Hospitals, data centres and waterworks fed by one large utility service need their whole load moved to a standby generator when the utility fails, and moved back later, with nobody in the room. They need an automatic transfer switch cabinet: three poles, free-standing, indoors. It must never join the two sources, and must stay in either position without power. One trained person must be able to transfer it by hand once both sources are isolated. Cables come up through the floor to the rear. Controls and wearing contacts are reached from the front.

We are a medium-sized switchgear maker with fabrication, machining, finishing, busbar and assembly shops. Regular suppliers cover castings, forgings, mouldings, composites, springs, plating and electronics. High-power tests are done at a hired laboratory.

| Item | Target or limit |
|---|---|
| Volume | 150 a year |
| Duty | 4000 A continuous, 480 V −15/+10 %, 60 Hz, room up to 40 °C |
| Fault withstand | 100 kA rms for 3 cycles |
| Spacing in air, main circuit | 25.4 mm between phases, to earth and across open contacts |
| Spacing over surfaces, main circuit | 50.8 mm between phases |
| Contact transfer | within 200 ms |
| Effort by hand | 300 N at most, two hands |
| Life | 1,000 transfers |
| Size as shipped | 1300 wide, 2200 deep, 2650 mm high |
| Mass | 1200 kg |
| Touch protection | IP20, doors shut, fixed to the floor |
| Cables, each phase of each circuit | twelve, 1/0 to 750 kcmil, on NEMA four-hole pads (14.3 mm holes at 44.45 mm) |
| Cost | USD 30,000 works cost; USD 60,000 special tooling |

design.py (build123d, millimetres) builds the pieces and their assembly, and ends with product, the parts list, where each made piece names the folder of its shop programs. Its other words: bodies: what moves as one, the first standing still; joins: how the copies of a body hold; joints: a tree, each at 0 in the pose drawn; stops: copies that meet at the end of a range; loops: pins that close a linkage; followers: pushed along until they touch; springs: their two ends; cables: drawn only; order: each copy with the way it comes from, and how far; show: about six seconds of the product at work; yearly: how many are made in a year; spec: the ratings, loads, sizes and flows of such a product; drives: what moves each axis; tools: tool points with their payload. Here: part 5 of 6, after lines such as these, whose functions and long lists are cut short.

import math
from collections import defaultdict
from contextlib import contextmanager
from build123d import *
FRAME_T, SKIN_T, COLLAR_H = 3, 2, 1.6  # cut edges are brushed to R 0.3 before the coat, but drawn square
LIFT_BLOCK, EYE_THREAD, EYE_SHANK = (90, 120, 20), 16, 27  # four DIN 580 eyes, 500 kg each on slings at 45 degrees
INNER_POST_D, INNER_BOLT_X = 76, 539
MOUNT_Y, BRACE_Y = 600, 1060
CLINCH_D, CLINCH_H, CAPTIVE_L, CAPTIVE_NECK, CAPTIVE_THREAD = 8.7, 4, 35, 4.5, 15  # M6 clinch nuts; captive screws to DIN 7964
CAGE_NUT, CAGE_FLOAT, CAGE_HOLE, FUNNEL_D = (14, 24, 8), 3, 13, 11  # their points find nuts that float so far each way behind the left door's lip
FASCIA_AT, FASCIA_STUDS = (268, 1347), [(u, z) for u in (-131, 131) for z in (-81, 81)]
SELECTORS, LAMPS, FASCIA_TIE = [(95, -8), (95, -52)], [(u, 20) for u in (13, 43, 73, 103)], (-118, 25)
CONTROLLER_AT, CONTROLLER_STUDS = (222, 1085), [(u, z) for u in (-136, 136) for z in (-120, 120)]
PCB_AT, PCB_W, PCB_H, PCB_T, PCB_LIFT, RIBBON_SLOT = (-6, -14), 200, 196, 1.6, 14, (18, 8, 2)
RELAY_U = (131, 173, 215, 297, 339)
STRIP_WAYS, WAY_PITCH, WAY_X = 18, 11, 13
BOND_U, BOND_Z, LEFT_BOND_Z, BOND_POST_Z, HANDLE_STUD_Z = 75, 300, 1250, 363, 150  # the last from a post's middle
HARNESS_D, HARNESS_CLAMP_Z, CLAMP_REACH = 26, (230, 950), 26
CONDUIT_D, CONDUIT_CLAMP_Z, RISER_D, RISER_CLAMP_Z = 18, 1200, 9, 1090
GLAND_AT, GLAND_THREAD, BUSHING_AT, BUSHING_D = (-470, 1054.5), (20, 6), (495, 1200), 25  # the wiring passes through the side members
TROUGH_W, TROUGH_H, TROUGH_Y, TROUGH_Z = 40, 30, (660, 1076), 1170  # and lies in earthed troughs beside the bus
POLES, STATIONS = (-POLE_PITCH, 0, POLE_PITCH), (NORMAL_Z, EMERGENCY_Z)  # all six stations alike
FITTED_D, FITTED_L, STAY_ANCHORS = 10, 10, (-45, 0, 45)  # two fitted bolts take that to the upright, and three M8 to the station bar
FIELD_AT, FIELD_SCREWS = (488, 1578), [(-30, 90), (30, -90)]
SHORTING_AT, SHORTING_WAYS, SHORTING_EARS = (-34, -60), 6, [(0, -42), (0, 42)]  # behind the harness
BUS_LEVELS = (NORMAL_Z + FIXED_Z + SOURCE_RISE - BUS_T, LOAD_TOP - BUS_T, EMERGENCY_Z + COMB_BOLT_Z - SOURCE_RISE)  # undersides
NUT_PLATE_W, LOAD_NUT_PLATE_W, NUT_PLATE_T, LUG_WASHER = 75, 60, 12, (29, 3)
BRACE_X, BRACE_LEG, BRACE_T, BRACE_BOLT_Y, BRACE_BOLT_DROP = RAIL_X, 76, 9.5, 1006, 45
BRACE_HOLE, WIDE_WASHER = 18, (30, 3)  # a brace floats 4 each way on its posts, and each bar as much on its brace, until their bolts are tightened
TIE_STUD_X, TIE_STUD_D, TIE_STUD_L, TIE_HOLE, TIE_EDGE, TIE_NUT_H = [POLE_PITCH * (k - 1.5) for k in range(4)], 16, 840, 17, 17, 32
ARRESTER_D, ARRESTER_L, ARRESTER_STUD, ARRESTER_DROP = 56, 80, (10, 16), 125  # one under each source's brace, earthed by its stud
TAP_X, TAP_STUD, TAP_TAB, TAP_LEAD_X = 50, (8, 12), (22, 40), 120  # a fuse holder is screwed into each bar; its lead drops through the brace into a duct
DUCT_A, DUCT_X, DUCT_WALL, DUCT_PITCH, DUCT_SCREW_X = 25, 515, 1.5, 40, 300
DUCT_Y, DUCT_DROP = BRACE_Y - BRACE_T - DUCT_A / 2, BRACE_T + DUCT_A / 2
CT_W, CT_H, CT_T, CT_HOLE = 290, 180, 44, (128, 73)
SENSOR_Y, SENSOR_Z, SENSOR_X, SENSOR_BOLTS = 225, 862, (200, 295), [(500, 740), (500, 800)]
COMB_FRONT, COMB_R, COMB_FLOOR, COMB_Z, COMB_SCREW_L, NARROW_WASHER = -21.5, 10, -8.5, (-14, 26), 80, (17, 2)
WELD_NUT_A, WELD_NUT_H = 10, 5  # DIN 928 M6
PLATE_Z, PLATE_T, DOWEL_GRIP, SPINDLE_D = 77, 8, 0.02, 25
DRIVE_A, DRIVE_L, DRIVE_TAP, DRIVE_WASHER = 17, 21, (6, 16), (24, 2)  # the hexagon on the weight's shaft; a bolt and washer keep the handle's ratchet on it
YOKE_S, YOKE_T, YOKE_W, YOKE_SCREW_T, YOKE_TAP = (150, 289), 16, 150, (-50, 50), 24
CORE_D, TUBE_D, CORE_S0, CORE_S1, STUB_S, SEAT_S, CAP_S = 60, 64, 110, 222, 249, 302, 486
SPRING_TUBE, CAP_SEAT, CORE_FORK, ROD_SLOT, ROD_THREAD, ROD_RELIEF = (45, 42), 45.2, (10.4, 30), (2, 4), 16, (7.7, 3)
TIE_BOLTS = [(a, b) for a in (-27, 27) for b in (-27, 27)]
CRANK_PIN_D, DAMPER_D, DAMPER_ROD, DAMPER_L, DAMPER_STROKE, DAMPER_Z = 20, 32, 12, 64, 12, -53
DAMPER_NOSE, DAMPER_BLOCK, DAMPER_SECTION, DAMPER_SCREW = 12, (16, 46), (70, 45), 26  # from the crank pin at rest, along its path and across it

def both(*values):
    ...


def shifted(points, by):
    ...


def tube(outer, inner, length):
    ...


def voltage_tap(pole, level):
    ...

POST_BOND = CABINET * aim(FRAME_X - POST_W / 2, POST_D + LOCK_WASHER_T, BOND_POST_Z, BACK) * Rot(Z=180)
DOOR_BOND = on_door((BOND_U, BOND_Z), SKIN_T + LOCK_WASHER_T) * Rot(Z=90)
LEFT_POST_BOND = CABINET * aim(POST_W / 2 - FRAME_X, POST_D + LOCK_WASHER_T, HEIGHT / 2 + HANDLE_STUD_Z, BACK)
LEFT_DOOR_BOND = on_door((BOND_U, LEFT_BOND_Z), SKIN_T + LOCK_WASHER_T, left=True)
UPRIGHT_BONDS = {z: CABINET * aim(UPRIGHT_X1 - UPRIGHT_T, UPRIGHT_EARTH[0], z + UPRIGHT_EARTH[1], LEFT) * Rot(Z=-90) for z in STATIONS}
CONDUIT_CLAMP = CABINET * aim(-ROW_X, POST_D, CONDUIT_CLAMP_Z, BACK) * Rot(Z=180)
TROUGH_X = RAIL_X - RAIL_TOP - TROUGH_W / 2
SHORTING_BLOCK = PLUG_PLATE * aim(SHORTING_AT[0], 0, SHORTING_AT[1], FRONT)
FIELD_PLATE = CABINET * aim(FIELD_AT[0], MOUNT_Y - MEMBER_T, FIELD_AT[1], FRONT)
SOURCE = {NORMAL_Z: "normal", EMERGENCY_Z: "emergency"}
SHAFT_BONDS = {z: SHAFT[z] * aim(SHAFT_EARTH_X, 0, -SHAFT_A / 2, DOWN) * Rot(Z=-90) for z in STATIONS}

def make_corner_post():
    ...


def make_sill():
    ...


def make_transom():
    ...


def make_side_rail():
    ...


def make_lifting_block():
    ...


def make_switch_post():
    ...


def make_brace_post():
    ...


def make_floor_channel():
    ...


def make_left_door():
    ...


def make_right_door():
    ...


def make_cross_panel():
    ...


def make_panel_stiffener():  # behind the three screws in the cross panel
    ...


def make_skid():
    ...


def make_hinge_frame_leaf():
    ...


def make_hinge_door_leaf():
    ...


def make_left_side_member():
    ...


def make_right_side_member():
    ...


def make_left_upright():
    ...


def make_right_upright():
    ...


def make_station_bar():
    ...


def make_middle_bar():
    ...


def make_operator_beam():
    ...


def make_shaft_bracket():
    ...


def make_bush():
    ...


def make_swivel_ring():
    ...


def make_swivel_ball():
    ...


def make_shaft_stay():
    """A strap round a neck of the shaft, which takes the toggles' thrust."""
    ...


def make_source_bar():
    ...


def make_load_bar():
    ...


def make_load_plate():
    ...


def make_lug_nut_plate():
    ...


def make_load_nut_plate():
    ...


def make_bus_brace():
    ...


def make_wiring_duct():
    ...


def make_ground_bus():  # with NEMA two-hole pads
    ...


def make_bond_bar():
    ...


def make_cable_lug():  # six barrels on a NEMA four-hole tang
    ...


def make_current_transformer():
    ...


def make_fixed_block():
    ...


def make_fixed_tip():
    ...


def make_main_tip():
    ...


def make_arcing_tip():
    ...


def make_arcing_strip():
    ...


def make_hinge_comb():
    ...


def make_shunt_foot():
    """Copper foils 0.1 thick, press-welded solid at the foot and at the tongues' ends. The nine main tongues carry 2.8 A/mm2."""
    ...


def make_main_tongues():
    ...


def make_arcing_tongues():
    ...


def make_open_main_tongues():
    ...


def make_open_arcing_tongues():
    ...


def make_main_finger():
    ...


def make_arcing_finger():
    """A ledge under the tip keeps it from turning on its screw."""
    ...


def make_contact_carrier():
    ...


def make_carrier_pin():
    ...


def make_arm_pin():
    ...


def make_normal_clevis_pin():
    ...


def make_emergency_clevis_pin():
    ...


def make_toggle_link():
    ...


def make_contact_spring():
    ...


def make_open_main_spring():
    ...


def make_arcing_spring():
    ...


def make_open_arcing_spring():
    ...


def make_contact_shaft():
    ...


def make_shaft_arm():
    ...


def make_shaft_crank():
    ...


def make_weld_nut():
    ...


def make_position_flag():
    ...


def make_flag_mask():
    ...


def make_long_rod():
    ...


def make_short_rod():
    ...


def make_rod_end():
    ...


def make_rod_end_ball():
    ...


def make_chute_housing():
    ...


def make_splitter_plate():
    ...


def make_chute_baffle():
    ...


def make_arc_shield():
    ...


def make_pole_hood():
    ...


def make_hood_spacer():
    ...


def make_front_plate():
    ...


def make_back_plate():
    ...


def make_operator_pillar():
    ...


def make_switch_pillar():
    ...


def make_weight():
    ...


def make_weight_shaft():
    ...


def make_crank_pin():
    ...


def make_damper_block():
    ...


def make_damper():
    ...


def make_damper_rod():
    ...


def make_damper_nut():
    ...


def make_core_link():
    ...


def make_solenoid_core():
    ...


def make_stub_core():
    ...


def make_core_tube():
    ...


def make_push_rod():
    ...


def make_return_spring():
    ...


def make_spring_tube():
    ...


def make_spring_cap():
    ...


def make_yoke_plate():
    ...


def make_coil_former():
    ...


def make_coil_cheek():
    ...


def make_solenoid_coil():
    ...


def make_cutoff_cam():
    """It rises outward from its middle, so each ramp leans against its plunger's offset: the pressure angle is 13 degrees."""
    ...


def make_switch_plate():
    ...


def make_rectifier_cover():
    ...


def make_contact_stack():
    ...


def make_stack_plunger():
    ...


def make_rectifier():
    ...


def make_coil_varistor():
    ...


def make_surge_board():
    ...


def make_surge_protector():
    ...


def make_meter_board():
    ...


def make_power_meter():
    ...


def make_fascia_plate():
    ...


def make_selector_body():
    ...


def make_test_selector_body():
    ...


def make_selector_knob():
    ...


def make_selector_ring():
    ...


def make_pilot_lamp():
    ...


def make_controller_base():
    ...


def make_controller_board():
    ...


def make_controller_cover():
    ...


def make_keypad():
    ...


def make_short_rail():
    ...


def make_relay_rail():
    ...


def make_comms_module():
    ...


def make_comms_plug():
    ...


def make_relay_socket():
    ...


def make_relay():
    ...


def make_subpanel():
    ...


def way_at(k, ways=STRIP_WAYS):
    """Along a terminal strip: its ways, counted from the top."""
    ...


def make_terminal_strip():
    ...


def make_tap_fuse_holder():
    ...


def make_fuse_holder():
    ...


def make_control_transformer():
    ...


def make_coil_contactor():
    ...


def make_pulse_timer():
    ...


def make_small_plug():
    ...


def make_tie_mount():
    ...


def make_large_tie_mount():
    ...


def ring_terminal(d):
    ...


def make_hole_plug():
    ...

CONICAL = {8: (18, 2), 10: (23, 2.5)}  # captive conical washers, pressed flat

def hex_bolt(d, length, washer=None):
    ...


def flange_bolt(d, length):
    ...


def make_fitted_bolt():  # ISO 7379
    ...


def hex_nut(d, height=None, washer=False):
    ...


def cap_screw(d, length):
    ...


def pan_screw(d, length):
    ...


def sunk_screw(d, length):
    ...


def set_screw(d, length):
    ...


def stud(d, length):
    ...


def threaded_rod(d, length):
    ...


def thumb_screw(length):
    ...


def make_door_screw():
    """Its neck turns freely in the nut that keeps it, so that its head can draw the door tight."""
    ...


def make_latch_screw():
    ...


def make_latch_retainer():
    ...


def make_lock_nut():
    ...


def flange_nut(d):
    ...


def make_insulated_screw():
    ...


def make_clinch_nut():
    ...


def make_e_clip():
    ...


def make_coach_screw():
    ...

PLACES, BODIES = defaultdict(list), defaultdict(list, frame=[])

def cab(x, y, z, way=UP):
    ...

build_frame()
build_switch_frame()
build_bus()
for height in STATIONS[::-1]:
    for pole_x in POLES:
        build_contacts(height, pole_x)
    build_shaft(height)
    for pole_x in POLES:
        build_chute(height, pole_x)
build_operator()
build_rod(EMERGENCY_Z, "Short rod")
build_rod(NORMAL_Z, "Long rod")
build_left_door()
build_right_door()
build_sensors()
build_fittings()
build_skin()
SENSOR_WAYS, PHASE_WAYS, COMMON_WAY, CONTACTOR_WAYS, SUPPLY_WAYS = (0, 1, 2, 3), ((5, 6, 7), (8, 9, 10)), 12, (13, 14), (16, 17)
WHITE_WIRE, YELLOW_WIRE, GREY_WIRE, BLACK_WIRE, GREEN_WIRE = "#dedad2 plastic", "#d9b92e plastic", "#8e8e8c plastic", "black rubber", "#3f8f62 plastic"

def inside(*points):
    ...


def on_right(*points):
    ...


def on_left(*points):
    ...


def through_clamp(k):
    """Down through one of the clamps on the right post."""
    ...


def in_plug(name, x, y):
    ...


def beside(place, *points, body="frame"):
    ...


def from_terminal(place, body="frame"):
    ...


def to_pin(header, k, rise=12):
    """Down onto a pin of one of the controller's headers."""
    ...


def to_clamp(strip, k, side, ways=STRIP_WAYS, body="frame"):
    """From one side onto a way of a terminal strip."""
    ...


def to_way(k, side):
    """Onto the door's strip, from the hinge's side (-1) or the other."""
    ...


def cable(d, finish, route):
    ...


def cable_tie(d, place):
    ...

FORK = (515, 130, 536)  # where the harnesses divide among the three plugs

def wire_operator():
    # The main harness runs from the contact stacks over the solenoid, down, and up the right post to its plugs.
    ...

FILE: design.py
def wire_cabinet():
    # Voltage taps and transformer leads run forward in the right trough and through the side member
    in_trough = lambda side: [(side * TROUGH_X, y, TROUGH_Z + 12) for y in (950, 900, 760, 700)]
    bushing = [(BUSHING_AT[0], MOUNT_Y + y, BUSHING_AT[1]) for y in (15, -25)]
    trunk = [*in_trough(1), *bushing, (490, 536, 1212), (482, 515, 1256), (505, 512, 1335), (523, 548, 1368)]
    in_duct = lambda level, a, b: [(x, DUCT_Y, level - DUCT_DROP) for x in (a, a + math.copysign(6, b - a), b - math.copysign(6, b - a), b)]
    in_brace = lambda level, *heights: [(TROUGH_X, BRACE_BOLT_Y, level + z) for z in heights]
    normal, load, emergency = BUS_LEVELS
    in_clamp = [(INNER_BOLT_X - CLAMP_REACH, BRACE_Y - RISER_D / 2 - 1, RISER_CLAMP_Z + z) for z in both(15)]
    risers = {normal: in_brace(normal, -50) + in_brace(load, 10, -50), load: in_brace(load, -50),
              emergency: in_brace(emergency, -14, 10) + in_clamp + [(534, 1030, 1165), (532, 1010, 1206), (510, 985, 1204)]}
    to_trunk = lambda level, x: in_duct(level, x, DUCT_X - 35) + [(DUCT_X - 22, DUCT_Y - 20, level - DUCT_DROP), *risers[level]]
    gland = [(GLAND_AT[0], MOUNT_Y + y, GLAND_AT[1]) for y in (35, -15, -45)]
    for level in BUS_LEVELS:
        for k, pole in enumerate(POLES):
            x = pole + TAP_LEAD_X
            fused = beside(voltage_tap(pole, level), (TAP_TAB[0] - 6, 0, TAP_TAB[1]), (40, 0, TAP_TAB[1])) + inside((x - 6, DUCT_Y - 4, level + 40), (x, DUCT_Y, level - 4))
            cable(4, WHITE_WIRE, fused + inside(*to_trunk(level, x + 18), *trunk))
            leftward = fused + inside(*in_duct(level, x - 18, 40 - DUCT_X), (15 - DUCT_X, DUCT_Y - 40, level - DUCT_DROP))
            if level == load:  # along the left trough to the surge protector's conduit
                cable(5, BLACK_WIRE, leftward + inside(*in_trough(-1), (-TROUGH_X, 650, 1172), (-TROUGH_X, 650, 1090), *gland[:2]))
            else:
                cable(5, BLACK_WIRE, leftward + inside(*[(14 * (k - 1) - INNER_BOLT_X, BRACE_Y - ARRESTER_L + y, level - ARRESTER_DROP + z) for y, z in ((-32, 40), (-18, 0), (6, 0))]))
    for k, (pole, x) in enumerate((pole, x) for pole in POLES for x in (-80, -55)):
        slot, level = DUCT_PITCH * round((pole + x) / DUCT_PITCH), BUS_LEVELS[0]
        under_brace = [(pole + x, 1082, 1391), (pole + x, 1074, 1405), (slot, DUCT_Y + 4, 1412), (slot, DUCT_Y, level - DUCT_DROP - 16)]
        cable(4, YELLOW_WIRE, inside(*under_brace, *to_trunk(level, slot + 18), *trunk[:-2]) + to_clamp(SHORTING_BLOCK, k, -1, SHORTING_WAYS))
        cable(4, YELLOW_WIRE, beside(SHORTING_BLOCK, *[(WAY_X, way_at(k, SHORTING_WAYS) + y, z) for y, z in ((0, 16), (12, 36))]) + inside((530, 530, 1350), trunk[-1]))
    cable(16, WHITE_WIRE, inside(*trunk))
    held = beside(CONDUIT_CLAMP, *[(-CLAMP_REACH, y, CONDUIT_D / 2 + 1) for y in (20, 10, -10, -20)])
    cable(CONDUIT_D, GREY_WIRE, on_left((45, 1286, 17), (10, 1284, 48)) + inside((-494, 66, 1266)) + held + inside((-492, 190, 1130), (-478, 380, 1080), *gland[:0:-1]))
    for z in STATIONS:
        cable(4, GREEN_WIRE, from_terminal(SHAFT_BONDS[z], SOURCE[z] + " shaft") + inside((152, 425, z - 72)) + from_terminal(UPRIGHT_BONDS[z])[::-1])
    down_post = [(506, 505, 1385), (505, 484, 1260), (535, 400, 1120), (515, 170, 1030), *through_clamp(1), (528, 165, 850), (532, 172, 600), (526, 152, 532), FORK]
    for z in (1406, 1434):
        cable(12, WHITE_WIRE, inside((523, 548, z), (516, 524, 1420), *down_post))
    for k in range(16):
        cable(3, WHITE_WIRE, inside((531 - k, 548, 1472), (533 - k / 2, 546, 1484), (528, 556, FIELD_AT[1] + way_at(k) - 12)) + to_clamp(FIELD_PLATE * Pos(Z=5), k, 1))
    for k in range(4):
        cable(9, WHITE_WIRE, in_plug("upper plug", 8 * k - 12, -16) + inside((456 + 13 * k, 112, 745), (458 + 6 * k, 104, 670), (466 + 4 * k, 104, 610), (488 + 2 * k, 116, 562), FORK))
        cable(4, WHITE_WIRE, in_plug("small plug", 6 * k - 9, -6) + inside((459 + 6 * k, 78, 612), (482 + 3 * k, 98, 568), FORK))
    # The stowed sensors' long leads are looped, the first one's up to the upper shaft and the second one's lower down, and back to the door.
    sensors = [(x + CT_T / 2, SENSOR_Y - CT_H / 2 - 6, SENSOR_Z + z) for x in SENSOR_X for z in (80, 55)]
    knot = (376, 322, 1222)
    tied = [(knot[0] + x, *knot[1:]) for x in both(3)]
    loops = [[(236, 112, 900), (262, 108, 850), (305, 108, 822), (376, 120, 863), (393, 170, 971), (356, 305, 1114), tied[1], (412, 330, 1335), (450, 328, 1340),
              (476, 325, 1270), (493, 315, 1116), (473, 305, 985), (438, 295, 825), (448, 280, 639), (405, 260, 452), (473, 200, 520), (508, 70, 735)],
             [(250, 116, 900), (268, 124, 925), (292, 200, 1030), (351, 305, 1090), tied[0], (364, 324, 1322), (319, 326, 1394), (268, 326, 1365), (253, 324, 1269),
              (294, 320, 1178), (382, 312, 1101), (462, 298, 1000), (492, 250, 891), (510, 70, 745)],
             [(300, 114, 925), (270, 122, 828), (263, 130, 699), (310, 130, 625), (301, 175, 500), (273, 180, 453), (269, 180, 526), (329, 200, 617), (383, 290, 741),
              (362, 322, 870), (384, 305, 1000), (440, 288, 900), (389, 280, 814), (393, 270, 735), (447, 240, 670), (506, 70, 730)],
             [(350, 116, 880), (352, 120, 720), (334, 122, 588), (345, 125, 415), (402, 125, 268), (377, 125, 211), (330, 128, 150), (340, 150, 150), (381, 150, 207),
              (402, 150, 268), (350, 150, 420), (400, 140, 520), (490, 70, 470), (512, 60, 470), (508, 60, 725)]]
    for k, start, loop in zip(SENSOR_WAYS, sensors, loops):
        cable(6, YELLOW_WIRE, inside(start, *loop) + on_right((40, 720, 40), (130, 635, 24), (215 + 7 * k, 610, 26), (215 + 7 * k, 560, 34)) + to_way(k, 1))
    cable_tie(12, cab(*knot))
    for k in SENSOR_WAYS[::2]:
        cable(3.5, YELLOW_WIRE, to_way(k, -1)[::-1] + to_way(k + 1, -1))
    # Their screens join the main harness.
    screens = [[(204, 300, 700), (228, 370, 626), (237, 350, 550), (260, 330, 534), (302, 312, 549), (320, 312, 584), (264, 340, 607), (215, 380, 617), (172, 420, 606), (138, 432, 600)],
               [(312, 305, 690), (326, 322, 610), (290, 328, 586), (234, 330, 601), (190, 322, 574), (170, 318, 496), (187, 326, 391), (222, 392, 280), (217, 420, 255)]]
    for x, way in zip(SENSOR_X, screens):
        cable(3.5, WHITE_WIRE, inside((x + CT_T / 2, SENSOR_Y + 50, SENSOR_Z - CT_W / 2), *way))
    cable(4, GREEN_WIRE, from_terminal(POST_BOND) + inside((502, 85, BOND_POST_Z + 5), (505, 30, BOND_POST_Z + 20)) + on_right((40, 385, 36)) + from_terminal(DOOR_BOND, "right door")[::-1])
    left_earth = from_terminal(LEFT_DOOR_BOND, "left door")  # the left door's strap and the surge protector's earth follow the conduit
    cable(4, GREEN_WIRE, left_earth + on_left((12, 1266, 44)) + inside((-498, 66, 1276), (-502, 100, 1290)) + from_terminal(LEFT_POST_BOND)[::-1])
    cable(4, GREEN_WIRE, left_earth + on_left((28, 1268, 14), (60, 1284, 15), (184, 1286, 14), (351, 1286, 14), (408, 1268, 14), (426, 1208, 16), (400, 1168, 62), (356, 1165, 78)))

def wire_doors():
    cable(12, BLACK_WIRE, on_left((356, 1165, 78), (400, 1168, 62), (426, 1208, 16), (408, 1268, 14), (351, 1286, 14), (184, 1286, 14), (45, 1286, 16)))
    over_hinge = inside((490, 85, 895), (492, 10, 925)) + on_right((65, 885, 50))
    upper = in_plug("upper plug", 0, 16) + over_hinge
    lower = in_plug("lower plug", 0, 16) + inside((416, 106, 636), (446, 104, 690), (446, 112, 750), (456, 110, 850)) + over_hinge
    inlet = on_right((152, 940, 25), (152, 964, 27))  # the way into the controller's cover
    to_board = on_right((130, 912, 28)) + inlet + on_right((149, 973, 44))
    to_strip = on_right((86, 815, 32), (88, 760, 28), (90, 620, 30), (128, 560, 40))
    to_panel = to_strip[:2] + on_right((94, 660, 30), (180, 616, 44), (262, 592, 44))
    to_relays = on_right((100, 822, 34))
    to_meter = on_right((60, 930, 16), (60, 960, 14), (62, 1230, 14), (100, 1290, 14), (112, 1395, 16))
    for d, bundle in ((18, upper + to_board[:3]), (14, lower + to_strip), (14, upper + to_meter)):
        cable(d, WHITE_WIRE, bundle)
    lead = lambda route, finish=WHITE_WIRE: cable(3.5, finish, route)  # each ends on a terminal, some sharing one
    onto = lambda u, z, v, above=1: on_right((u - 6, z + 18 * above, v + 12), (u, z, v))
    across = lambda k, u, z, v, above=1: to_way(k, 1)[::-1] + on_right((258, z + 26 * above, 78)) + onto(u, z, v, above)
    from_board = lambda header, k: (to_board + to_pin(header, k, 20))[::-1]

    # Each contactor has two poles and its coil side by side, fed from above.
    for n, (source, ways, u) in enumerate(zip(SOURCE.values(), PHASE_WAYS, (285, 325))):
        for k, way in enumerate(ways):
            lead(upper + to_strip + to_way(way, -1))
            lead(from_board(source, k) + to_strip + to_way(way, -1))
        for k, way in enumerate(ways[:2]):
            x = 12 * n + 6 * k - 9
            lead(across(way, u + 11 * k, 359.5, 72))
            lead(in_plug("small plug", x, 6) + inside((478 + x, 78, 690), (482 + x, 90, 770)) + over_hinge + to_panel + on_right((264, 400, 44), (264, 300, 60)) + onto(u + 11 * k, 310.5, 72, -1))
        lead(from_board("outputs", 6 - n) + to_strip + to_way(CONTACTOR_WAYS[n], -1))
        lead(across(CONTACTOR_WAYS[n], u + 22, 359.5, 72))
        lead(onto(240, 341, 50)[::-1] + on_right((258, 345, 78), (266, 292, 82)) + onto(u + 22, 310.5, 72, -1))
    lead(from_board("outputs", 7) + to_strip + to_way(COMMON_WAY, -1))
    lead(to_way(COMMON_WAY, 1)[::-1] + onto(224, 341, 50))
    for k in range(3):
        lead(from_board("inputs", 3 + k) + lower[::-1])
        lead(lower + to_board + on_right((270, 1060, 66), (290, 1125, 66)) + to_pin("engine", k, 30))

    # A relay's coil is on its socket's lowest tier, and its two contacts are linked in series; the 24 V go from socket to socket.
    feed = (to_strip[2:] + to_way(COMMON_WAY, -1))[::-1]
    for k, u in enumerate(RELAY_U):
        lead(feed + onto(u - 9, 680, 25, -1))
        feed = onto(u - 9, 680, 25, -1)[::-1] + on_right((u + 8, 640, 40))
        lead(from_board("outputs", 4 - k) + to_panel[:3] + on_right((0.8 * u + 14, 630, 34)) + onto(u + 9, 680, 25, -1))
        lead(onto(u - 9, 691, 33, -1)[::-1] + on_right((u - 6, 662, 56)) + onto(u + 9, 691, 33, -1))
        for du in both(9):
            cable(4, WHITE_WIRE, lower + to_relays + on_right((u + du - 12, 797, 36)) + onto(u + du, 739, 33))

    for k in range(3):
        lead(upper + to_panel + onto(292 + 18 * k, 561, 42))
        fused = onto(292 + 18 * k, 513, 42, -1)[::-1]
        lead(fused + on_right((268, 505, 50)) + to_panel[::-1] + to_meter + on_right((140, 1450, 18)) + onto(158 + 16 * k, 1489, 50, -1))
        lead(lower + to_relays + on_right((200, 802, 24), (320, 792, 24)) + onto(360 + 7.5 * k, 823, 52, -1))
        if k < 2:
            lead(fused + onto(306 + 20 * k, 456, 46))
    lead(from_terminal(DOOR_BOND, "right door") + to_strip[2::-1] + to_meter + on_right((140, 1450, 18)) + onto(206, 1489, 50, -1))  # the meter's earth
    for k in range(SHORTING_WAYS):
        u = 238 + 16 * k
        cable(4, GREEN_WIRE if k % 2 else WHITE_WIRE, upper + to_meter + on_right((140, 1450, 18), (min(u - 24, 288), 1455, 20)) + onto(u, 1489, 50, -1))
    for k, way in enumerate(SUPPLY_WAYS):
        to_supply = to_meter + on_right((106, 1560, 14), (116, 1660 - 4 * k, 24), (146 + 26 * k, 1660, 50), (154 + 30 * k, 1625, 56))
        lead(across(way, 306 + 20 * k, 410, 46, -1))
        lead(to_way(way, 1)[::-1] + on_right((196 - 12 * k, 336, 52), (190 - 16 * k, 325, 34)))  # option plug
        lead((to_strip + to_way(way, -1))[::-1] + to_supply)
        lead(onto(345 + 7.5 * k, 823, 52, -1)[::-1] + on_right((310, 796, 24), (200, 806, 24)) + to_relays + to_supply)

    cable(3, GREY_WIRE, on_right((*CONTROLLER_AT, SKIN_T), (*CONTROLLER_AT, 30)) + to_pin("keypad", 0, 4))  # keypad ribbon
    cable(9, GREY_WIRE, on_right((290, 1615, 62), (300, 1600, 82), (335, 1572, 80), (376, 1566, 68), (384, 1565, 44)))
    cable(5, GREY_WIRE, on_right((306, 1634, 78), (308, 1650, 102), (318, 1676, 60), (391, 1676, 11), (445, 1610, 11), (435, 1374, 11), (432, 1121, 11), (428, 893, 11), (412, 820, 30),
                                 (372, 828, 96), (360, 862, 112), (360, 878, 82)))
    for k in range(3):
        cable(3, GREY_WIRE, on_right((360, 900, 82), (340, 902, 108), (270, 905, 60), (190, 912, 24)) + to_board[1:] + to_pin("inputs", k, 20))
    to_header = [(118, 1290, 16), (145, 1235, 20), (145, 1200, 22), (148, 1180, 42)]
    for k, (u, z) in enumerate(shifted(LAMPS, FASCIA_AT)):
        for dz in both(3):
            cable(2.5, WHITE_WIRE, on_right((u, z + dz, 11), (u - 24, z + 12 + dz, 30), (190, 1366 + dz, 16), (120, 1345, 16), *to_header) + to_pin("fascia", 2 * k + (dz > 0)))
    for k, (u, z) in enumerate(shifted(SELECTORS, FASCIA_AT)):
        cable(3, WHITE_WIRE, on_right((u - 12, z, 62), (u - 50, z + 20, 56), (230, 1360, 22), (120, 1345, 16), *to_header) + to_pin("fascia", 8 + 2 * k))
        cable(6, GREY_WIRE, on_right((u, z - 14, 42), (u + 26, z - 32, 36), (400 + 6 * k, 1240, 18), (300, 1232, 16), (170, 1240, 18), *to_header[1:]) + to_pin("fascia", 9 + 2 * k))


wire_operator()
wire_cabinet()
wire_doors()

# ---------------------------------------------------------------- materials and bought parts
GREY, DARK, BLACK, YELLOW_ZINC, ZINC = "#a3adb0 paint", "#4a4442 paint", "#2b2a2c paint", "#b7a25e zinc", "zinc steel"
STEEL, STRONG, SHEET, STAINLESS, BRIGHT, COPPER, GPO = "mild steel S235", "structural steel S355", "steel DC01", "stainless steel 304", "free-cutting steel 11SMnPb30", "copper ETP", "GPO-3 laminate"
MADE = [
    (STEEL, GREY, "Corner post, Sill, Transom, Side rail, Switch post, Brace post, Floor channel, Lifting block, Panel stiffener, Cover sleeve"),
    (SHEET, GREY, "Side panel, Roof, Upper cover, Rear cover, Left door, Right door, Cross panel, Fascia plate, Subpanel, Plug plate"),
    ("pine", "pine", "Skid"),
    (STEEL, DARK, "Left side member, Right side member, Operator beam, Shaft bracket, Sensor bracket"),
    (STRONG, ZINC, "Left upright, Right upright"),
    (STEEL, ZINC, "Splitter plate, Spring cap, Short sensor spacer, Long sensor spacer"),
    (GPO, "#524d4e plastic", "Station bar, Middle bar"),
    (GPO, "#c8474b plastic", "Arc shield, Chute baffle"),
    ("pultruded GRP", "#3f3b3c plastic", "Bus brace"),
    ("G10 laminate", "#46484f plastic", "Shaft arm, Coil former, Coil cheek, Hood spacer"),
    ("G10 laminate", "#1f7a52 plastic", "Meter board"),
    ("phenolic laminate", "#7d6136 plastic", "Surge board"),
    ("BMC", "#6a5040 plastic", "Chute housing"),
    ("PC-ABS V0", "#2e2b2c plastic", "Pole hood"),
    ("PC-ABS V0", "#262626 plastic", "Controller cover"),
    ("acetal (POM)", "black plastic", "Cutoff cam"),
    ("FR4", "#1f7a52 plastic", "Controller board"),
    (COPPER, "copper", "Source bar, Load bar, Load plate, Ground bus, Fixed block, Hinge comb, Main finger, Arcing finger"),
    ("silver contact AgSnO2", "silver", "Fixed tip, Main tip"),  # it resists welding
    ("tungsten-copper contact", "bronze", "Arcing tip, Arcing strip"),
    ("copper winding", "copper", "Solenoid coil"),
    (STAINLESS, "stainless steel", "Carrier pin"),  # cold drawn to a yield of 500 MPa; a magnetic pin would heat beside the current
    ("stainless steel 420", "stainless steel", "Arm pin"),
    (STAINLESS, "stainless steel", "Push rod, Spring tube"),
    ("spring steel", "blackened steel", "Contact spring, Open main spring, Open arcing spring, Return spring"),
    ("phosphor bronze", "bronze", "Bush"),
    ("bronze CuAl10", "bronze", "Contact carrier"),
    ("brass C260", "brass", "Core tube"),
    ("phosphor bronze", "bronze", "Shaft stay"),  # hard rolled
    ("steel C45", "blackened steel", "Contact shaft"),  # cold drawn
    ("alloy steel 42CrMo4", ZINC, "Weight shaft"),
    ("steel C45", ZINC, "Core link"),
    ("alloy steel 42CrMo4", BLACK, "Maintenance handle"),
    ("alloy steel 42CrMo4", "blackened steel", "Crank pin"),
    (STEEL, YELLOW_ZINC, "Shaft crank, Long rod, Short rod, Switch plate, Field plate"),
    (STEEL, BLACK, "Front plate, Back plate, Yoke plate"),
    (STRONG, ZINC, "Toggle link"),
    (STEEL, ZINC, "Solenoid core, Stub core"),
    (BRIGHT, "blackened steel", "Operator pillar, Switch pillar"),
    ("ductile iron", BLACK, "Weight"),
    (SHEET, BLACK, "Controller base"),
    (SHEET, "#c23a48 paint", "Rectifier cover"),
    (STEEL, "blackened steel", "Damper block"),
    (STAINLESS, "stainless steel", "Normal clevis pin, Emergency clevis pin"),
    (STEEL, YELLOW_ZINC, "Position flag"),
    (STEEL, DARK, "Flag mask"),
    ("pultruded GRP", "#3f3b3c plastic", "Tie rail"),
    (STRONG, ZINC, "Lug nut plate, Load nut plate"),
    (COPPER, "copper", "Bond bar"),
    ("spring steel", "blackened steel", "Arcing spring"),
    ("pultruded GRP", "#3f3b3c plastic", "Slotted tie rail"),
    (COPPER, "copper", "Lower source bar"),
    ("brass C260", "brass", "Wipe shim"),
    (STEEL, GREY, "Wire trough"),
]


def thread(d, pitch, start, end, male=True):
    return [{"male": male, "d": d, "pitch": pitch, "from": [0, 0, start], "to": [0, 0, end]}]


def unit(name, finish, grams, material="PA6", **more):
    return {"bought": name, "finish": finish, "material": material, "grams": grams, **more}


HINGE, ROD_END, STACK = "weld-on cabinet hinge 60", "wide-angle rod end M10", "two-stage plunger limit switch, four 600 V AC 50 A snap-action blow-out breaks and two late-make 250 V 10 A auxiliaries"
SELECTOR, DAMPER = "22 mm selector switch 250 V 10 A with detent", "short shock absorber for swinging loads M32 x 1.5, stroke 13, 49 J, to 5 degrees off its axis"
LATCH, FOILS = "floating captive panel screw M6, spring ejected", "press-welded copper foil shunt, eleven tongues of 160 mm2"
CAGED = "weld-on floating cage nut M6 with lead-in, unplated"
PIECES = {name: {"folder": name.lower().replace(" ", "_"), "material": material, "finish": finish} for material, finish, names in MADE for name in names.split(", ")}
PIECES["Lower station bar"] = PIECES["Station bar"] | {"finish": "#5d7078 plastic"}
PIECES["Push rod"]["threads"] = thread(10, 1.5, -ROD_RELIEF[1], -ROD_THREAD)
PIECES["Solenoid core"]["threads"] = thread(10, 1.5, CORE_S1 - CORE_S0, CORE_S1 - CORE_S0 - 22, male=False)
PIECES["Damper block"]["threads"] = thread(DAMPER_D, 1.5, 0, DAMPER_BLOCK[1] - DAMPER_BLOCK[0], male=False) + [
    {"male": False, "d": 8, "pitch": 1.25, **{end: [x, y - PLATE_Z - DAMPER_Z, (DAMPER_BLOCK[1] - DAMPER_BLOCK[0]) / 2] for end, y in (("from", 0), ("to", YOKE_TAP))}}
    for x in both(DAMPER_SCREW)]
PIECES["Yoke plate"]["threads"] = [{"male": False, "d": 6, "pitch": 1, "from": [x, y, YOKE_T], "to": [x, y, 0]} for x, y in TIE_BOLTS] + [
    {"male": False, "d": 8, "pitch": 1.25, "from": [side * PLATE_Z, t, YOKE_T / 2], "to": [side * (PLATE_Z - YOKE_TAP), t, YOKE_T / 2]} for side in (-1, 1) for t in YOKE_SCREW_T]
PIECES |= {
    "Hinge frame leaf": unit(HINGE, GREY, 40, STEEL),
    "Hinge door leaf": unit(HINGE, GREY, 32, STEEL),
    "Cable lug": unit("mechanical lug, six 1/0 to 750 kcmil, NEMA four-hole", "aluminium", 1330, "aluminium 6061-T6"),
    "Current transformer": unit("window current transformer 4000:5 A 600 V with open-circuit voltage clamp", "#b85a43 plastic", 5000, "cast epoxy"),
    "Rod end": unit(ROD_END, YELLOW_ZINC, 45, STEEL, threads=thread(10, 1.5, 21, 48)),
    "Rod end ball": unit(ROD_END, "chrome", 25, "bearing steel 100Cr6"),
    "Left-hand rod end": unit(ROD_END + ", left-hand", YELLOW_ZINC, 45, STEEL, threads=thread(10, 1.5, 21, 48)),
    "Left-hand rod end ball": unit(ROD_END + ", left-hand", "chrome", 25, "bearing steel 100Cr6"),
    "Left-hand nut M10": unit("thin nut DIN 439 M10, left-hand", ZINC, 6, STEEL, threads=thread(10, 1.5, 0, 5, male=False)),
    **{name: unit("spherical plain bearing GE 20 C", "steel", grams, "bearing steel 100Cr6") for name, grams in (("Swivel ring", 31), ("Swivel ball", 34))},
    **{name: unit(FOILS, "copper", grams, COPPER) for name, grams in (
        ("Shunt foot", 1880), ("Main tongues", 1150), ("Open main tongues", 1150), ("Arcing tongues", 255), ("Open arcing tongues", 255))},
    "Contact stack": unit(STACK, "#3a322c plastic", 320),
    "Stack plunger": unit(STACK, "white plastic", 5),
    "Rectifier": unit("bridge rectifier 1600 V 50 A", "black plastic", 25),
    "Surge protector": unit("surge protective device 480 V in its box", "#a5a59f plastic", 1500, "PC"),
    "Power meter": unit("power meter 600 V 5 A, supply 24 V 8 W", "#2a2a2a plastic", 1600, "ABS V0"),
    "Selector body": unit(SELECTOR, "#303034 plastic", 55, threads=thread(22, 1, 0, -10)),
    "Selector knob": unit(SELECTOR, "black plastic", 6),
    "Test selector body": unit(SELECTOR + ", five tiers", "#303034 plastic", 80, threads=thread(22, 1, 0, -10)),
    "Test selector knob": unit(SELECTOR + ", five tiers", "black plastic", 6),
    "Selector ring": unit("bezel nut M22 x 1", "chrome", 10, "brass C360", threads=thread(22, 1, 0, 7, male=False)),
    "Pilot lamp": unit("snap-in LED pilot lamp 24 V 0.3 W", "#303034 plastic", 4),
    "Keypad": unit("self-adhesive keypad with display, 5 V 0.5 W", "#4d5560 plastic", 110, "PC"),
    "Short rail": unit("DIN rail 35 x 7.5, 92 long", ZINC, 30, STEEL),
    "Relay rail": unit("DIN rail 35 x 7.5, 318 long", ZINC, 105, STEEL),
    "Comms module": unit("serial communication module 24 V 2 W", "#333333 plastic", 160),
    "Comms plug": unit("five-way terminal plug", "#5fb36b plastic", 15),
    "Relay socket": unit("eight-blade relay socket for DIN rail", "#222222 plastic", 55),
    "Relay": unit("eight-blade relay, coil 24 V 1 W, contacts 250 V 10 A", "#a9a5a6 plastic", 60, "PC"),
    "Timer relay": unit("eight-blade timer relay, coil 24 V 1 W, contacts 250 V 10 A", "#3f8f8c plastic", 65, "PC"),
    "Terminal strip": unit("terminal strip, 18 ways, 600 V, 22 to 12 AWG", "#e4e2d8 plastic", 260),
    "Field strip": unit("field terminal strip, 18 ways, 250 V 10 A, 22 to 12 AWG", "#3a3430 plastic", 260),
    "Fuse holder": unit("three-pole fuse holder 600 V with 0.25 A time-delay fuses", "#e4e2d8 plastic", 140),
    "Tap fuse holder": unit("stud-mounted fuse holder 600 V with a 15 A time-delay fuse, 200 kA", "black plastic", 55, threads=thread(TAP_STUD[0], 1.25, 0, -TAP_STUD[1])),
    "Wiring duct": unit("slotted wiring duct 25 x 25 with retaining lips, 1030 long", "#8e8e8c plastic", 150, "PC-ABS V0"),
    "Shorting block": unit("current transformer shorting block, 6 ways, 600 V 30 A, with earthed shorting bar", "#e4e2d8 plastic", 120),
    **{f"Ring terminal M{d}": unit(f"crimp ring terminal M{d} for 4 mm2", "silver", d / 2, "copper") for d in (5, 6, 10)},
    **{f"{name} clamp": unit(f"P-clip cable clamp for {d} mm", "#dedad2 plastic", 3) for name, d in (("Harness", HARNESS_D), ("Conduit", CONDUIT_D), ("Riser", RISER_D))},
    "Control transformer": unit("control transformer 480 V to 24 V 25 VA with a 1.25 A secondary fuse", "#b5ad7a paint", 650, STEEL),
    "Coil contactor": unit("interlocked contactor pair 600 V 25 A, coils 24 V 3 W", "#e2e2e0 plastic", 520),
    "Pulse timer": unit("pulse limit timer 24 V 1 W", "#47598f plastic", 80),
    "Harness plug": unit("mated harness plug pair, 24 ways, 600 V", "#a54a38 plastic", 45),
    "Option plug": unit("accessory plug pair, 24 ways, 600 V", "#e4e2d8 plastic", 45),
    "Coil plug": unit("mated plug pair, 4 ways, 600 V", "#d8403c plastic", 10),
    "Tie mount": unit("self-adhesive cable tie mount 28 x 28", "#e6e2d0 plastic", 3),
    "Large tie mount": unit("self-adhesive cable tie mount 50 x 50", "#e6e2d0 plastic", 8),
    "Snap bushing": unit("snap-in cable bushing for a 25 mm hole in 5 mm sheet", "black plastic", 3),
    "Conduit gland": unit("conduit gland M20 x 1.5 for 18 mm conduit", "#8e8e8c plastic", 12, threads=thread(GLAND_THREAD[0], 1.5, 0, -GLAND_THREAD[1])),
    "Surge arrester": unit("three-phase surge arrester 480 V 10 kA, 1.5 kV to its earth stud, with thermal disconnectors", "#3a3430 plastic", 300, "PC V0",
                           threads=thread(ARRESTER_STUD[0], 1.5, 0, -ARRESTER_STUD[1])),
    "Tie stud": unit("glass-epoxy threaded rod M16x840", "#7d6136 plastic", 290, "G10 laminate", threads=thread(TIE_STUD_D, 2, 0, -TIE_STUD_L)),
    "Tie nut": unit("glass-epoxy collar nut M16, 32 high", "#7d6136 plastic", 22, "G10 laminate", threads=thread(TIE_STUD_D, 2, 0, TIE_NUT_H, male=False)),
    "Ratchet head": unit("reversible ratchet head, 17 hexagon, 500 N m, with round shank", "blackened steel", 490, "alloy steel 42CrMo4"),
    "Spring pin": unit("spring pin 5 x 24, ISO 8752", "blackened steel", 2, "spring steel"),
    "Nut cage": unit(CAGED, GREY, 15, SHEET),
    "Floating nut": unit(CAGED, "steel", 18, STEEL, threads=thread(6, 1, FUNNEL_D / 2 - 3, CAGE_NUT[2], male=False)),
    "Hole plug": unit("snap-in blanking plug for a 19 mm lock hole", "#d6d6d6 plastic", 2),
    "Damper": unit(DAMPER, "blackened steel", 280, STEEL, threads=thread(DAMPER_D, 1.5, 0, DAMPER_L - 10)),
    "Damper rod": unit(DAMPER, "chrome", 15, "steel C45"),
    "Weld nut": unit("square weld nut DIN 928 M6, unplated", YELLOW_ZINC, 3, STEEL, threads=thread(6, 1, 0, WELD_NUT_H, male=False)),  # plated with its crank
    "Damper nut": unit("thin lock nut M32 x 1.5", ZINC, 36, STEEL, threads=thread(DAMPER_D, 1.5, 0, 7, male=False)),
    "Coil varistor": unit("block varistor 550 V 600 J", "#4d5560 plastic", 45),
    "Serial plug": unit("nine-way D plug with hood", "#b4b4ae plastic", 14),
    "Earth stud": {"bought": "STUD M6x16", "finish": ZINC},
    "Toothed lock washer M6": unit("DIN 6798 A toothed lock washer M6", ZINC, 0.3, "spring steel"),
    "Flange nut M5": unit("serrated flange nut DIN 6923 M5", ZINC, 2, STEEL, threads=thread(5, 0.8, 0, 5, male=False)),  # its teeth lock it, and earth a painted plate
    "Thumb screw": unit("slotted thumb screw M6x30", "blackened steel", 19, STEEL, threads=thread(6, 1, 0, -30)),
    "Door screw": unit("captive slotted thumb screw M6x35 with cone point", "blackened steel", 18, STEEL, threads=thread(6, 1, CAPTIVE_THREAD - CAPTIVE_L, -CAPTIVE_L)),
    "Latch screw": unit(LATCH, ZINC, 5, STEEL, threads=thread(6, 1, 0, -12)),
    "Latch retainer": unit(LATCH, ZINC, 9, STEEL),
    "Insulated screw": unit("socket screw M6x16 with a tall insulating head", "#e4e2d8 plastic", 7, STEEL, threads=thread(6, 1, 0, -16)),
    "Lifting eye": unit("DIN 580 eye bolt M16", ZINC, 280, STEEL, threads=thread(EYE_THREAD, 2, 0, -EYE_SHANK)),
    "Coach screw": unit("flange-head coach screw 12x35", ZINC, 50, STEEL, threads=thread(12, -5, -3, -35)),
    **{f"Washer bolt M10x{length}": unit(f"hexagon bolt M10x{length} with captive conical washer", ZINC, grams, STEEL, threads=thread(10, 1.5, 0, CONICAL[10][1] - length))
       for length, grams in ((30, 36), (40, 42))},
    "Washer bolt M6x12": unit("hexagon bolt M6x12 with captive wide washer", ZINC, 11, STEEL, threads=thread(6, 1, 0, DRIVE_WASHER[1] - 12)),
    "Brace bolt": unit("hexagon bolt M10x30 with captive wide conical washer", ZINC, 44, STEEL, threads=thread(10, 1.5, 0, WIDE_WASHER[1] - 30)),
    "Comb screw": unit("socket cap screw M10x80 with captive narrow conical washer", ZINC, 58, STEEL, threads=thread(10, 1.5, -46, NARROW_WASHER[1] - COMB_SCREW_L)),
    "Flange bolt M5x8": unit("serrated flange bolt DIN 6921 M5x8", ZINC, 3, STEEL, threads=thread(5, 0.8, 0, -8)),
    "Flange bolt M8x25": unit("serrated flange bolt DIN 6921 M8x25", ZINC, 17, STEEL, threads=thread(8, 1.25, 0, -25)),
    "Flange nut M8": unit("serrated flange nut DIN 6923 M8", ZINC, 7, STEEL, threads=thread(8, 1.25, 0, 8, male=False)),
    "Washer bolt M12x50": unit("hexagon bolt M12x50 with captive conical washer DIN 6796", ZINC, 70, STEEL, threads=thread(12, 1.75, 0, LUG_WASHER[1] - 50)),
    **{f"Flange bolt M10x{length}": unit(f"serrated flange bolt DIN 6921 M10x{length}", ZINC, grams, STEEL, threads=thread(10, 1.5, 0, -length))
       for length, grams in ((25, 29), (30, 32), (40, 37))},
    "Flange nut M10": unit("serrated flange nut DIN 6923 M10", ZINC, 12, STEEL, threads=thread(10, 1.5, 0, 10, male=False)),
    "Fitted bolt": unit("shoulder screw 10 x 10, M8, ISO 7379", "blackened steel", 20, "alloy steel 42CrMo4", threads=thread(8, 1.25, -FITTED_L, -FITTED_L - 13)),
    "Dowel 8x45": unit("hardened dowel pin 8 x 45, ISO 8734", "steel", 18, "bearing steel 100Cr6"),
    "Washer nut M8": unit("hexagon nut M8 with captive conical washer", ZINC, 8, STEEL, threads=thread(8, 1.25, 2, 8.8, male=False)),
    "Washer nut M10": unit("hexagon nut M10 with captive conical washer", ZINC, 16, STEEL, threads=thread(10, 1.5, 2.5, 10.9, male=False)),
    "Panel spacer": unit("spacer sleeve 10 x 5.3 x 11", ZINC, 5, STEEL),
    "Thin nut M10": {"bought": "ISO4035 M10"},
    "Clinch nut": {"bought": "CLINCH M6"},
    "Standoff": {"bought": "STANDOFF M4x14"},
    "Pin clip": {"bought": "DIN6799 9"},
}
STANDARDS = {"Bolt": "ISO4017", "Nut": "ISO4032", "Cap screw": "ISO4762", "Pan screw": "ISO7045", "Sunk screw": "ISO10642", "Set screw": "ISO4026", "Stud": "STUD",
             "Wing nut": "DIN315", "Lock nut": "ISO7040", "Dowel": "ISO2338", "Tie rod": "ROD"}
# Bolts are of class 8.8. Threads in the operator, shafts, contacts and bus tie are locked with adhesive (DIN 267-27), which no join lists.
# The return spring's tie rods are fixed in their yoke with a high-strength one instead, and their lock nuts go on without any, so that the nuts turn first
for fastener in [name for name in PLACES if name not in PIECES]:
    family, size = fastener.rsplit(" ", 1)
    PIECES[fastener] = {"bought": f"{STANDARDS[family]} {size}", "finish": ZINC}


def copies(piece, shape):
    return [place * shape for place in PLACES[piece]]


if __name__ == "__main__":
    assembly = Compound(children=[
        *copies("Floor channel", make_floor_channel()),  # Floor channel
        *copies("Side rail", make_side_rail()),  # Side rail
        *copies("Corner post", make_corner_post()),  # Corner post
        *copies("Sill", make_sill()),  # Sill
        *copies("Switch post", make_switch_post()),  # Switch post
        *copies("Brace post", make_brace_post()),  # Brace post
        *copies("Transom", make_transom()),  # Transom
        *copies("Lifting block", make_lifting_block()),  # Lifting block
        *copies("Hinge frame leaf", make_hinge_frame_leaf()),  # Hinge frame leaf
        *copies("Hinge door leaf", make_hinge_door_leaf()),  # Hinge door leaf
        *copies("Left door", make_left_door()),  # Left door
        *copies("Right door", make_right_door()),  # Right door
        *copies("Skid", make_skid()),  # Skid
        *copies("Coach screw", make_coach_screw()),  # Coach screw
        *copies("Left side member", make_left_side_member()),  # Left side member
        *copies("Right side member", make_right_side_member()),  # Right side member
        *copies("Flange bolt M10x25", flange_bolt(10, 25)),  # Flange bolt M10x25
        *copies("Flange bolt M10x30", flange_bolt(10, 30)),  # Flange bolt M10x30
        *copies("Flange bolt M10x40", flange_bolt(10, 40)),  # Flange bolt M10x40
        *copies("Flange nut M10", flange_nut(10)),  # Flange nut M10
        *copies("Sunk screw M10x25", sunk_screw(10, 25)),  # Sunk screw M10x25
        *copies("Lock nut M6", make_lock_nut()),  # Lock nut M6
        *copies("Pan screw M6x8", pan_screw(6, 8)),  # Pan screw M6x8
        *copies("Pan screw M4x10", pan_screw(4, 10)),  # Pan screw M4x10
        *copies("Door screw", make_door_screw()),  # Door screw
        *copies("Latch screw", make_latch_screw()),  # Latch screw
        *copies("Latch retainer", make_latch_retainer()),  # Latch retainer
        *copies("Station bar", make_station_bar()),  # Station bar
        *copies("Lower station bar", make_station_bar()),  # Lower station bar
        *copies("Middle bar", make_middle_bar()),  # Middle bar
        *copies("Bolt M10x45", hex_bolt(10, 45)),  # Bolt M10x45
        *copies("Washer nut M10", hex_nut(10, washer=True)),  # Washer nut M10
        *copies("Operator beam", make_operator_beam()),  # Operator beam
        *copies("Left upright", make_left_upright()),  # Left upright
        *copies("Right upright", make_right_upright()),  # Right upright
        *copies("Bolt M8x40", hex_bolt(8, 40)),  # Bolt M8x40
        *copies("Washer nut M8", hex_nut(8, washer=True)),  # Washer nut M8
        *copies("Bolt M8x20", hex_bolt(8, 20)),  # Bolt M8x20
        *copies("Cross panel", make_cross_panel()),  # Cross panel
        *copies("Panel stiffener", make_panel_stiffener()),  # Panel stiffener
        *copies("Pan screw M6x12", pan_screw(6, 12)),  # Pan screw M6x12
        *copies("Load bar", make_load_bar()),  # Load bar
        *copies("Bus brace", make_bus_brace()),  # Bus brace
        *copies("Washer bolt M10x30", hex_bolt(10, 30, CONICAL[10])),  # Washer bolt M10x30
        *copies("Washer bolt M10x40", hex_bolt(10, 40, CONICAL[10])),  # Washer bolt M10x40
        *copies("Ground bus", make_ground_bus()),  # Ground bus
        *copies("Bond bar", make_bond_bar()),  # Bond bar
        *copies("Source bar", make_source_bar()),  # Source bar
        *copies("Load plate", make_load_plate()),  # Load plate
        *copies("Load nut plate", make_load_nut_plate()),  # Load nut plate
        *copies("Sunk screw M12x60", sunk_screw(12, 60)),  # Sunk screw M12x60
        *copies("Sunk screw M12x50", sunk_screw(12, 50)),  # Sunk screw M12x50
        *copies("Ring terminal M10", ring_terminal(10)),  # Ring terminal M10
        *copies("Tap fuse holder", make_tap_fuse_holder()),  # Tap fuse holder
        *copies("Wiring duct", make_wiring_duct()),  # Wiring duct
        *copies("Current transformer", make_current_transformer()),  # Current transformer
        *copies("Bolt M8x65", hex_bolt(8, 65)),  # Bolt M8x65
        *copies("Cable lug", make_cable_lug()),  # Cable lug
        *copies("Lug nut plate", make_lug_nut_plate()),  # Lug nut plate
        *copies("Washer bolt M12x50", hex_bolt(12, 50, LUG_WASHER)),  # Washer bolt M12x50
        *copies("Fixed block", make_fixed_block()),  # Fixed block
        *copies("Fixed tip", make_fixed_tip()),  # Fixed tip
        *copies("Arcing strip", make_arcing_strip()),  # Arcing strip
        *copies("Sunk screw M6x20", sunk_screw(6, 20)),  # Sunk screw M6x20
        *copies("Shunt foot", make_shunt_foot()),  # Shunt foot
        *copies("Main tongues", make_main_tongues()),  # Main tongues
        *copies("Arcing tongues", make_arcing_tongues()),  # Arcing tongues
        *copies("Open main tongues", make_open_main_tongues()),  # Open main tongues
        *copies("Open arcing tongues", make_open_arcing_tongues()),  # Open arcing tongues
        *copies("Hinge comb", make_hinge_comb()),  # Hinge comb
        *copies("Main finger", make_main_finger()),  # Main finger
        *copies("Main tip", make_main_tip()),  # Main tip
        *copies("Arcing finger", make_arcing_finger()),  # Arcing finger
        *copies("Arcing tip", make_arcing_tip()),  # Arcing tip
        *copies("Open main spring", make_open_main_spring()),  # Open main spring
        *copies("Open arcing spring", make_open_arcing_spring()),  # Open arcing spring
        *copies("Contact carrier", make_contact_carrier()),  # Contact carrier
        *copies("Toggle link", make_toggle_link()),  # Toggle link
        *copies("Carrier pin", make_carrier_pin()),  # Carrier pin
        *copies("Pin clip", make_e_clip()),  # Pin clip
        *copies("Contact shaft", make_contact_shaft()),  # Contact shaft
        *copies("Shaft arm", make_shaft_arm()),  # Shaft arm
        *copies("Shaft crank", make_shaft_crank()),  # Shaft crank
        *copies("Set screw M6x20", set_screw(6, 20)),  # Set screw M6x20
        *copies("Normal clevis pin", make_normal_clevis_pin()),  # Normal clevis pin
        *copies("Emergency clevis pin", make_emergency_clevis_pin()),  # Emergency clevis pin
        *copies("Position flag", make_position_flag()),  # Position flag
        *copies("Flag mask", make_flag_mask()),  # Flag mask
        *copies("Cap screw M6x30", cap_screw(6, 30)),  # Cap screw M6x30
        *copies("Bush", make_bush()),  # Bush
        *copies("Shaft bracket", make_shaft_bracket()),  # Shaft bracket
        *copies("Swivel ring", make_swivel_ring()),  # Swivel ring
        *copies("Swivel ball", make_swivel_ball()),  # Swivel ball
        *copies("Bolt M10x50", hex_bolt(10, 50)),  # Bolt M10x50
        *copies("Arm pin", make_arm_pin()),  # Arm pin
        *copies("Shaft stay", make_shaft_stay()),  # Shaft stay
        *copies("Fitted bolt", make_fitted_bolt()),  # Fitted bolt
        *copies("Nut M8", hex_nut(8)),  # Nut M8
        *copies("Chute housing", make_chute_housing()),  # Chute housing
        *copies("Splitter plate", make_splitter_plate()),  # Splitter plate
        *copies("Chute baffle", make_chute_baffle()),  # Chute baffle
        *copies("Pan screw M4x12", pan_screw(4, 12)),  # Pan screw M4x12
        *copies("Arc shield", make_arc_shield()),  # Arc shield
        *copies("Insulated screw", make_insulated_screw()),  # Insulated screw
        *copies("Cap screw M5x20", cap_screw(5, 20)),  # Cap screw M5x20
        *copies("Hood spacer", make_hood_spacer()),  # Hood spacer
        *copies("Pole hood", make_pole_hood()),  # Pole hood
        *copies("Pan screw M6x40", pan_screw(6, 40)),  # Pan screw M6x40
        *copies("Contact spring", make_contact_spring()),  # Contact spring
        *copies("Arcing spring", make_arcing_spring()),  # Arcing spring
        *copies("Back plate", make_back_plate()),  # Back plate
        *copies("Operator pillar", make_operator_pillar()),  # Operator pillar
        *copies("Sunk screw M8x25", sunk_screw(8, 25)),  # Sunk screw M8x25
        *copies("Damper block", make_damper_block()),  # Damper block
        *copies("Damper", make_damper()),  # Damper
        *copies("Damper rod", make_damper_rod()),  # Damper rod
        *copies("Weld nut", make_weld_nut()),  # Weld nut
        *copies("Damper nut", make_damper_nut()),  # Damper nut
        *copies("Weight", make_weight()),  # Weight
        *copies("Weight shaft", make_weight_shaft()),  # Weight shaft
        *copies("Dowel 8x45", stud(8, 45)),  # Dowel 8x45
        *copies("Crank pin", make_crank_pin()),  # Crank pin
        *copies("Cutoff cam", make_cutoff_cam()),  # Cutoff cam
        *copies("Cap screw M5x45", cap_screw(5, 45)),  # Cap screw M5x45
        *copies("Solenoid core", make_solenoid_core()),  # Solenoid core
        *copies("Core link", make_core_link()),  # Core link
        *copies("Dowel 12x45", stud(12, 45)),  # Dowel 12x45
        *copies("Yoke plate", make_yoke_plate()),  # Yoke plate
        *copies("Coil former", make_coil_former()),  # Coil former
        *copies("Coil cheek", make_coil_cheek()),  # Coil cheek
        *copies("Solenoid coil", make_solenoid_coil()),  # Solenoid coil
        *copies("Core tube", make_core_tube()),  # Core tube
        *copies("Stub core", make_stub_core()),  # Stub core
        *copies("Push rod", make_push_rod()),  # Push rod
        *copies("Return spring", make_return_spring()),  # Return spring
        *copies("Spring tube", make_spring_tube()),  # Spring tube
        *copies("Spring cap", make_spring_cap()),  # Spring cap
        *copies("Tie rod M6x270", threaded_rod(6, 270)),  # Tie rod M6x270
        *copies("Nut M6", hex_nut(6)),  # Nut M6
        *copies("Bolt M8x25", hex_bolt(8, 25)),  # Bolt M8x25
        *copies("Switch pillar", make_switch_pillar()),  # Switch pillar
        *copies("Pan screw M6x20", pan_screw(6, 20)),  # Pan screw M6x20
        *copies("Switch plate", make_switch_plate()),  # Switch plate
        *copies("Contact stack", make_contact_stack()),  # Contact stack
        *copies("Stack plunger", make_stack_plunger()),  # Stack plunger

        *copies("Rectifier", make_rectifier()),  # Rectifier
        *copies("Coil varistor", make_coil_varistor()),  # Coil varistor
        *copies("Front plate", make_front_plate()),  # Front plate
        *copies("Rectifier cover", make_rectifier_cover()),  # Rectifier cover
        *copies("Coil plug", make_small_plug()),  # Coil plug
        *copies("Short rod", make_short_rod()),  # Short rod
        *copies("Thin nut M10", hex_nut(10, 5)),  # Thin nut M10
        *copies("Rod end", make_rod_end()),  # Rod end
        *copies("Rod end ball", make_rod_end_ball()),  # Rod end ball
        *copies("Left-hand nut M10", hex_nut(10, 5)),  # Left-hand nut M10
        *copies("Left-hand rod end", make_rod_end()),  # Left-hand rod end
        *copies("Left-hand rod end ball", make_rod_end_ball()),  # Left-hand rod end ball
        *copies("Cap screw M10x35", cap_screw(10, 35)),  # Cap screw M10x35
        *copies("Long rod", make_long_rod()),  # Long rod
        *copies("Stud M6x35", stud(6, 35)),  # Stud M6x35
        *copies("Clinch nut", make_clinch_nut()),  # Clinch nut
        *copies("Surge board", make_surge_board()),  # Surge board
        *copies("Surge protector", make_surge_protector()),  # Surge protector
        *copies("Tie mount", make_tie_mount()),  # Tie mount
        *copies("Large tie mount", make_large_tie_mount()),  # Large tie mount
        *copies("Stud M5x16", stud(5, 16)),  # Stud M5x16
        *copies("Stud M5x8", stud(5, 8)),  # Stud M5x8
        *copies("Stud M5x25", stud(5, 25)),  # Stud M5x25
        *copies("Hole plug", make_hole_plug()),  # Hole plug
        *copies("Thumb screw", thumb_screw(30)),  # Thumb screw
        *copies("Flange nut M5", flange_nut(5)),  # Flange nut M5
        *copies("Meter board", make_meter_board()),  # Meter board
        *copies("Power meter", make_power_meter()),  # Power meter
        *copies("Fascia plate", make_fascia_plate()),  # Fascia plate
        *copies("Pilot lamp", make_pilot_lamp()),  # Pilot lamp
        *copies("Selector body", make_selector_body()),  # Selector body
        *copies("Selector knob", make_selector_knob()),  # Selector knob
        *copies("Test selector body", make_test_selector_body()),  # Test selector body
        *copies("Test selector knob", make_selector_knob()),  # Test selector knob
        *copies("Selector ring", make_selector_ring()),  # Selector ring
        *copies("Controller base", make_controller_base()),  # Controller base
        *copies("Standoff", tube(7.1, 4, PCB_LIFT)),  # Standoff
        *copies("Keypad", make_keypad()),  # Keypad
        *copies("Controller board", make_controller_board()),  # Controller board
        *copies("Controller cover", make_controller_cover()),  # Controller cover
        *copies("Short rail", make_short_rail()),  # Short rail
        *copies("Relay rail", make_relay_rail()),  # Relay rail
        *copies("Comms module", make_comms_module()),  # Comms module
        *copies("Comms plug", make_comms_plug()),  # Comms plug
        *copies("Relay socket", make_relay_socket()),  # Relay socket
        *copies("Timer relay", make_relay()),  # Timer relay
        *copies("Relay", make_relay()),  # Relay
        *copies("Panel spacer", tube(10, 5.3, 11)),  # Panel spacer
        *copies("Subpanel", make_subpanel()),  # Subpanel
        *copies("Terminal strip", make_terminal_strip()),  # Terminal strip
        *copies("Fuse holder", make_fuse_holder()),  # Fuse holder
        *copies("Control transformer", make_control_transformer()),  # Control transformer
        *copies("Coil contactor", make_coil_contactor()),  # Coil contactor
        *copies("Pulse timer", make_pulse_timer()),  # Pulse timer
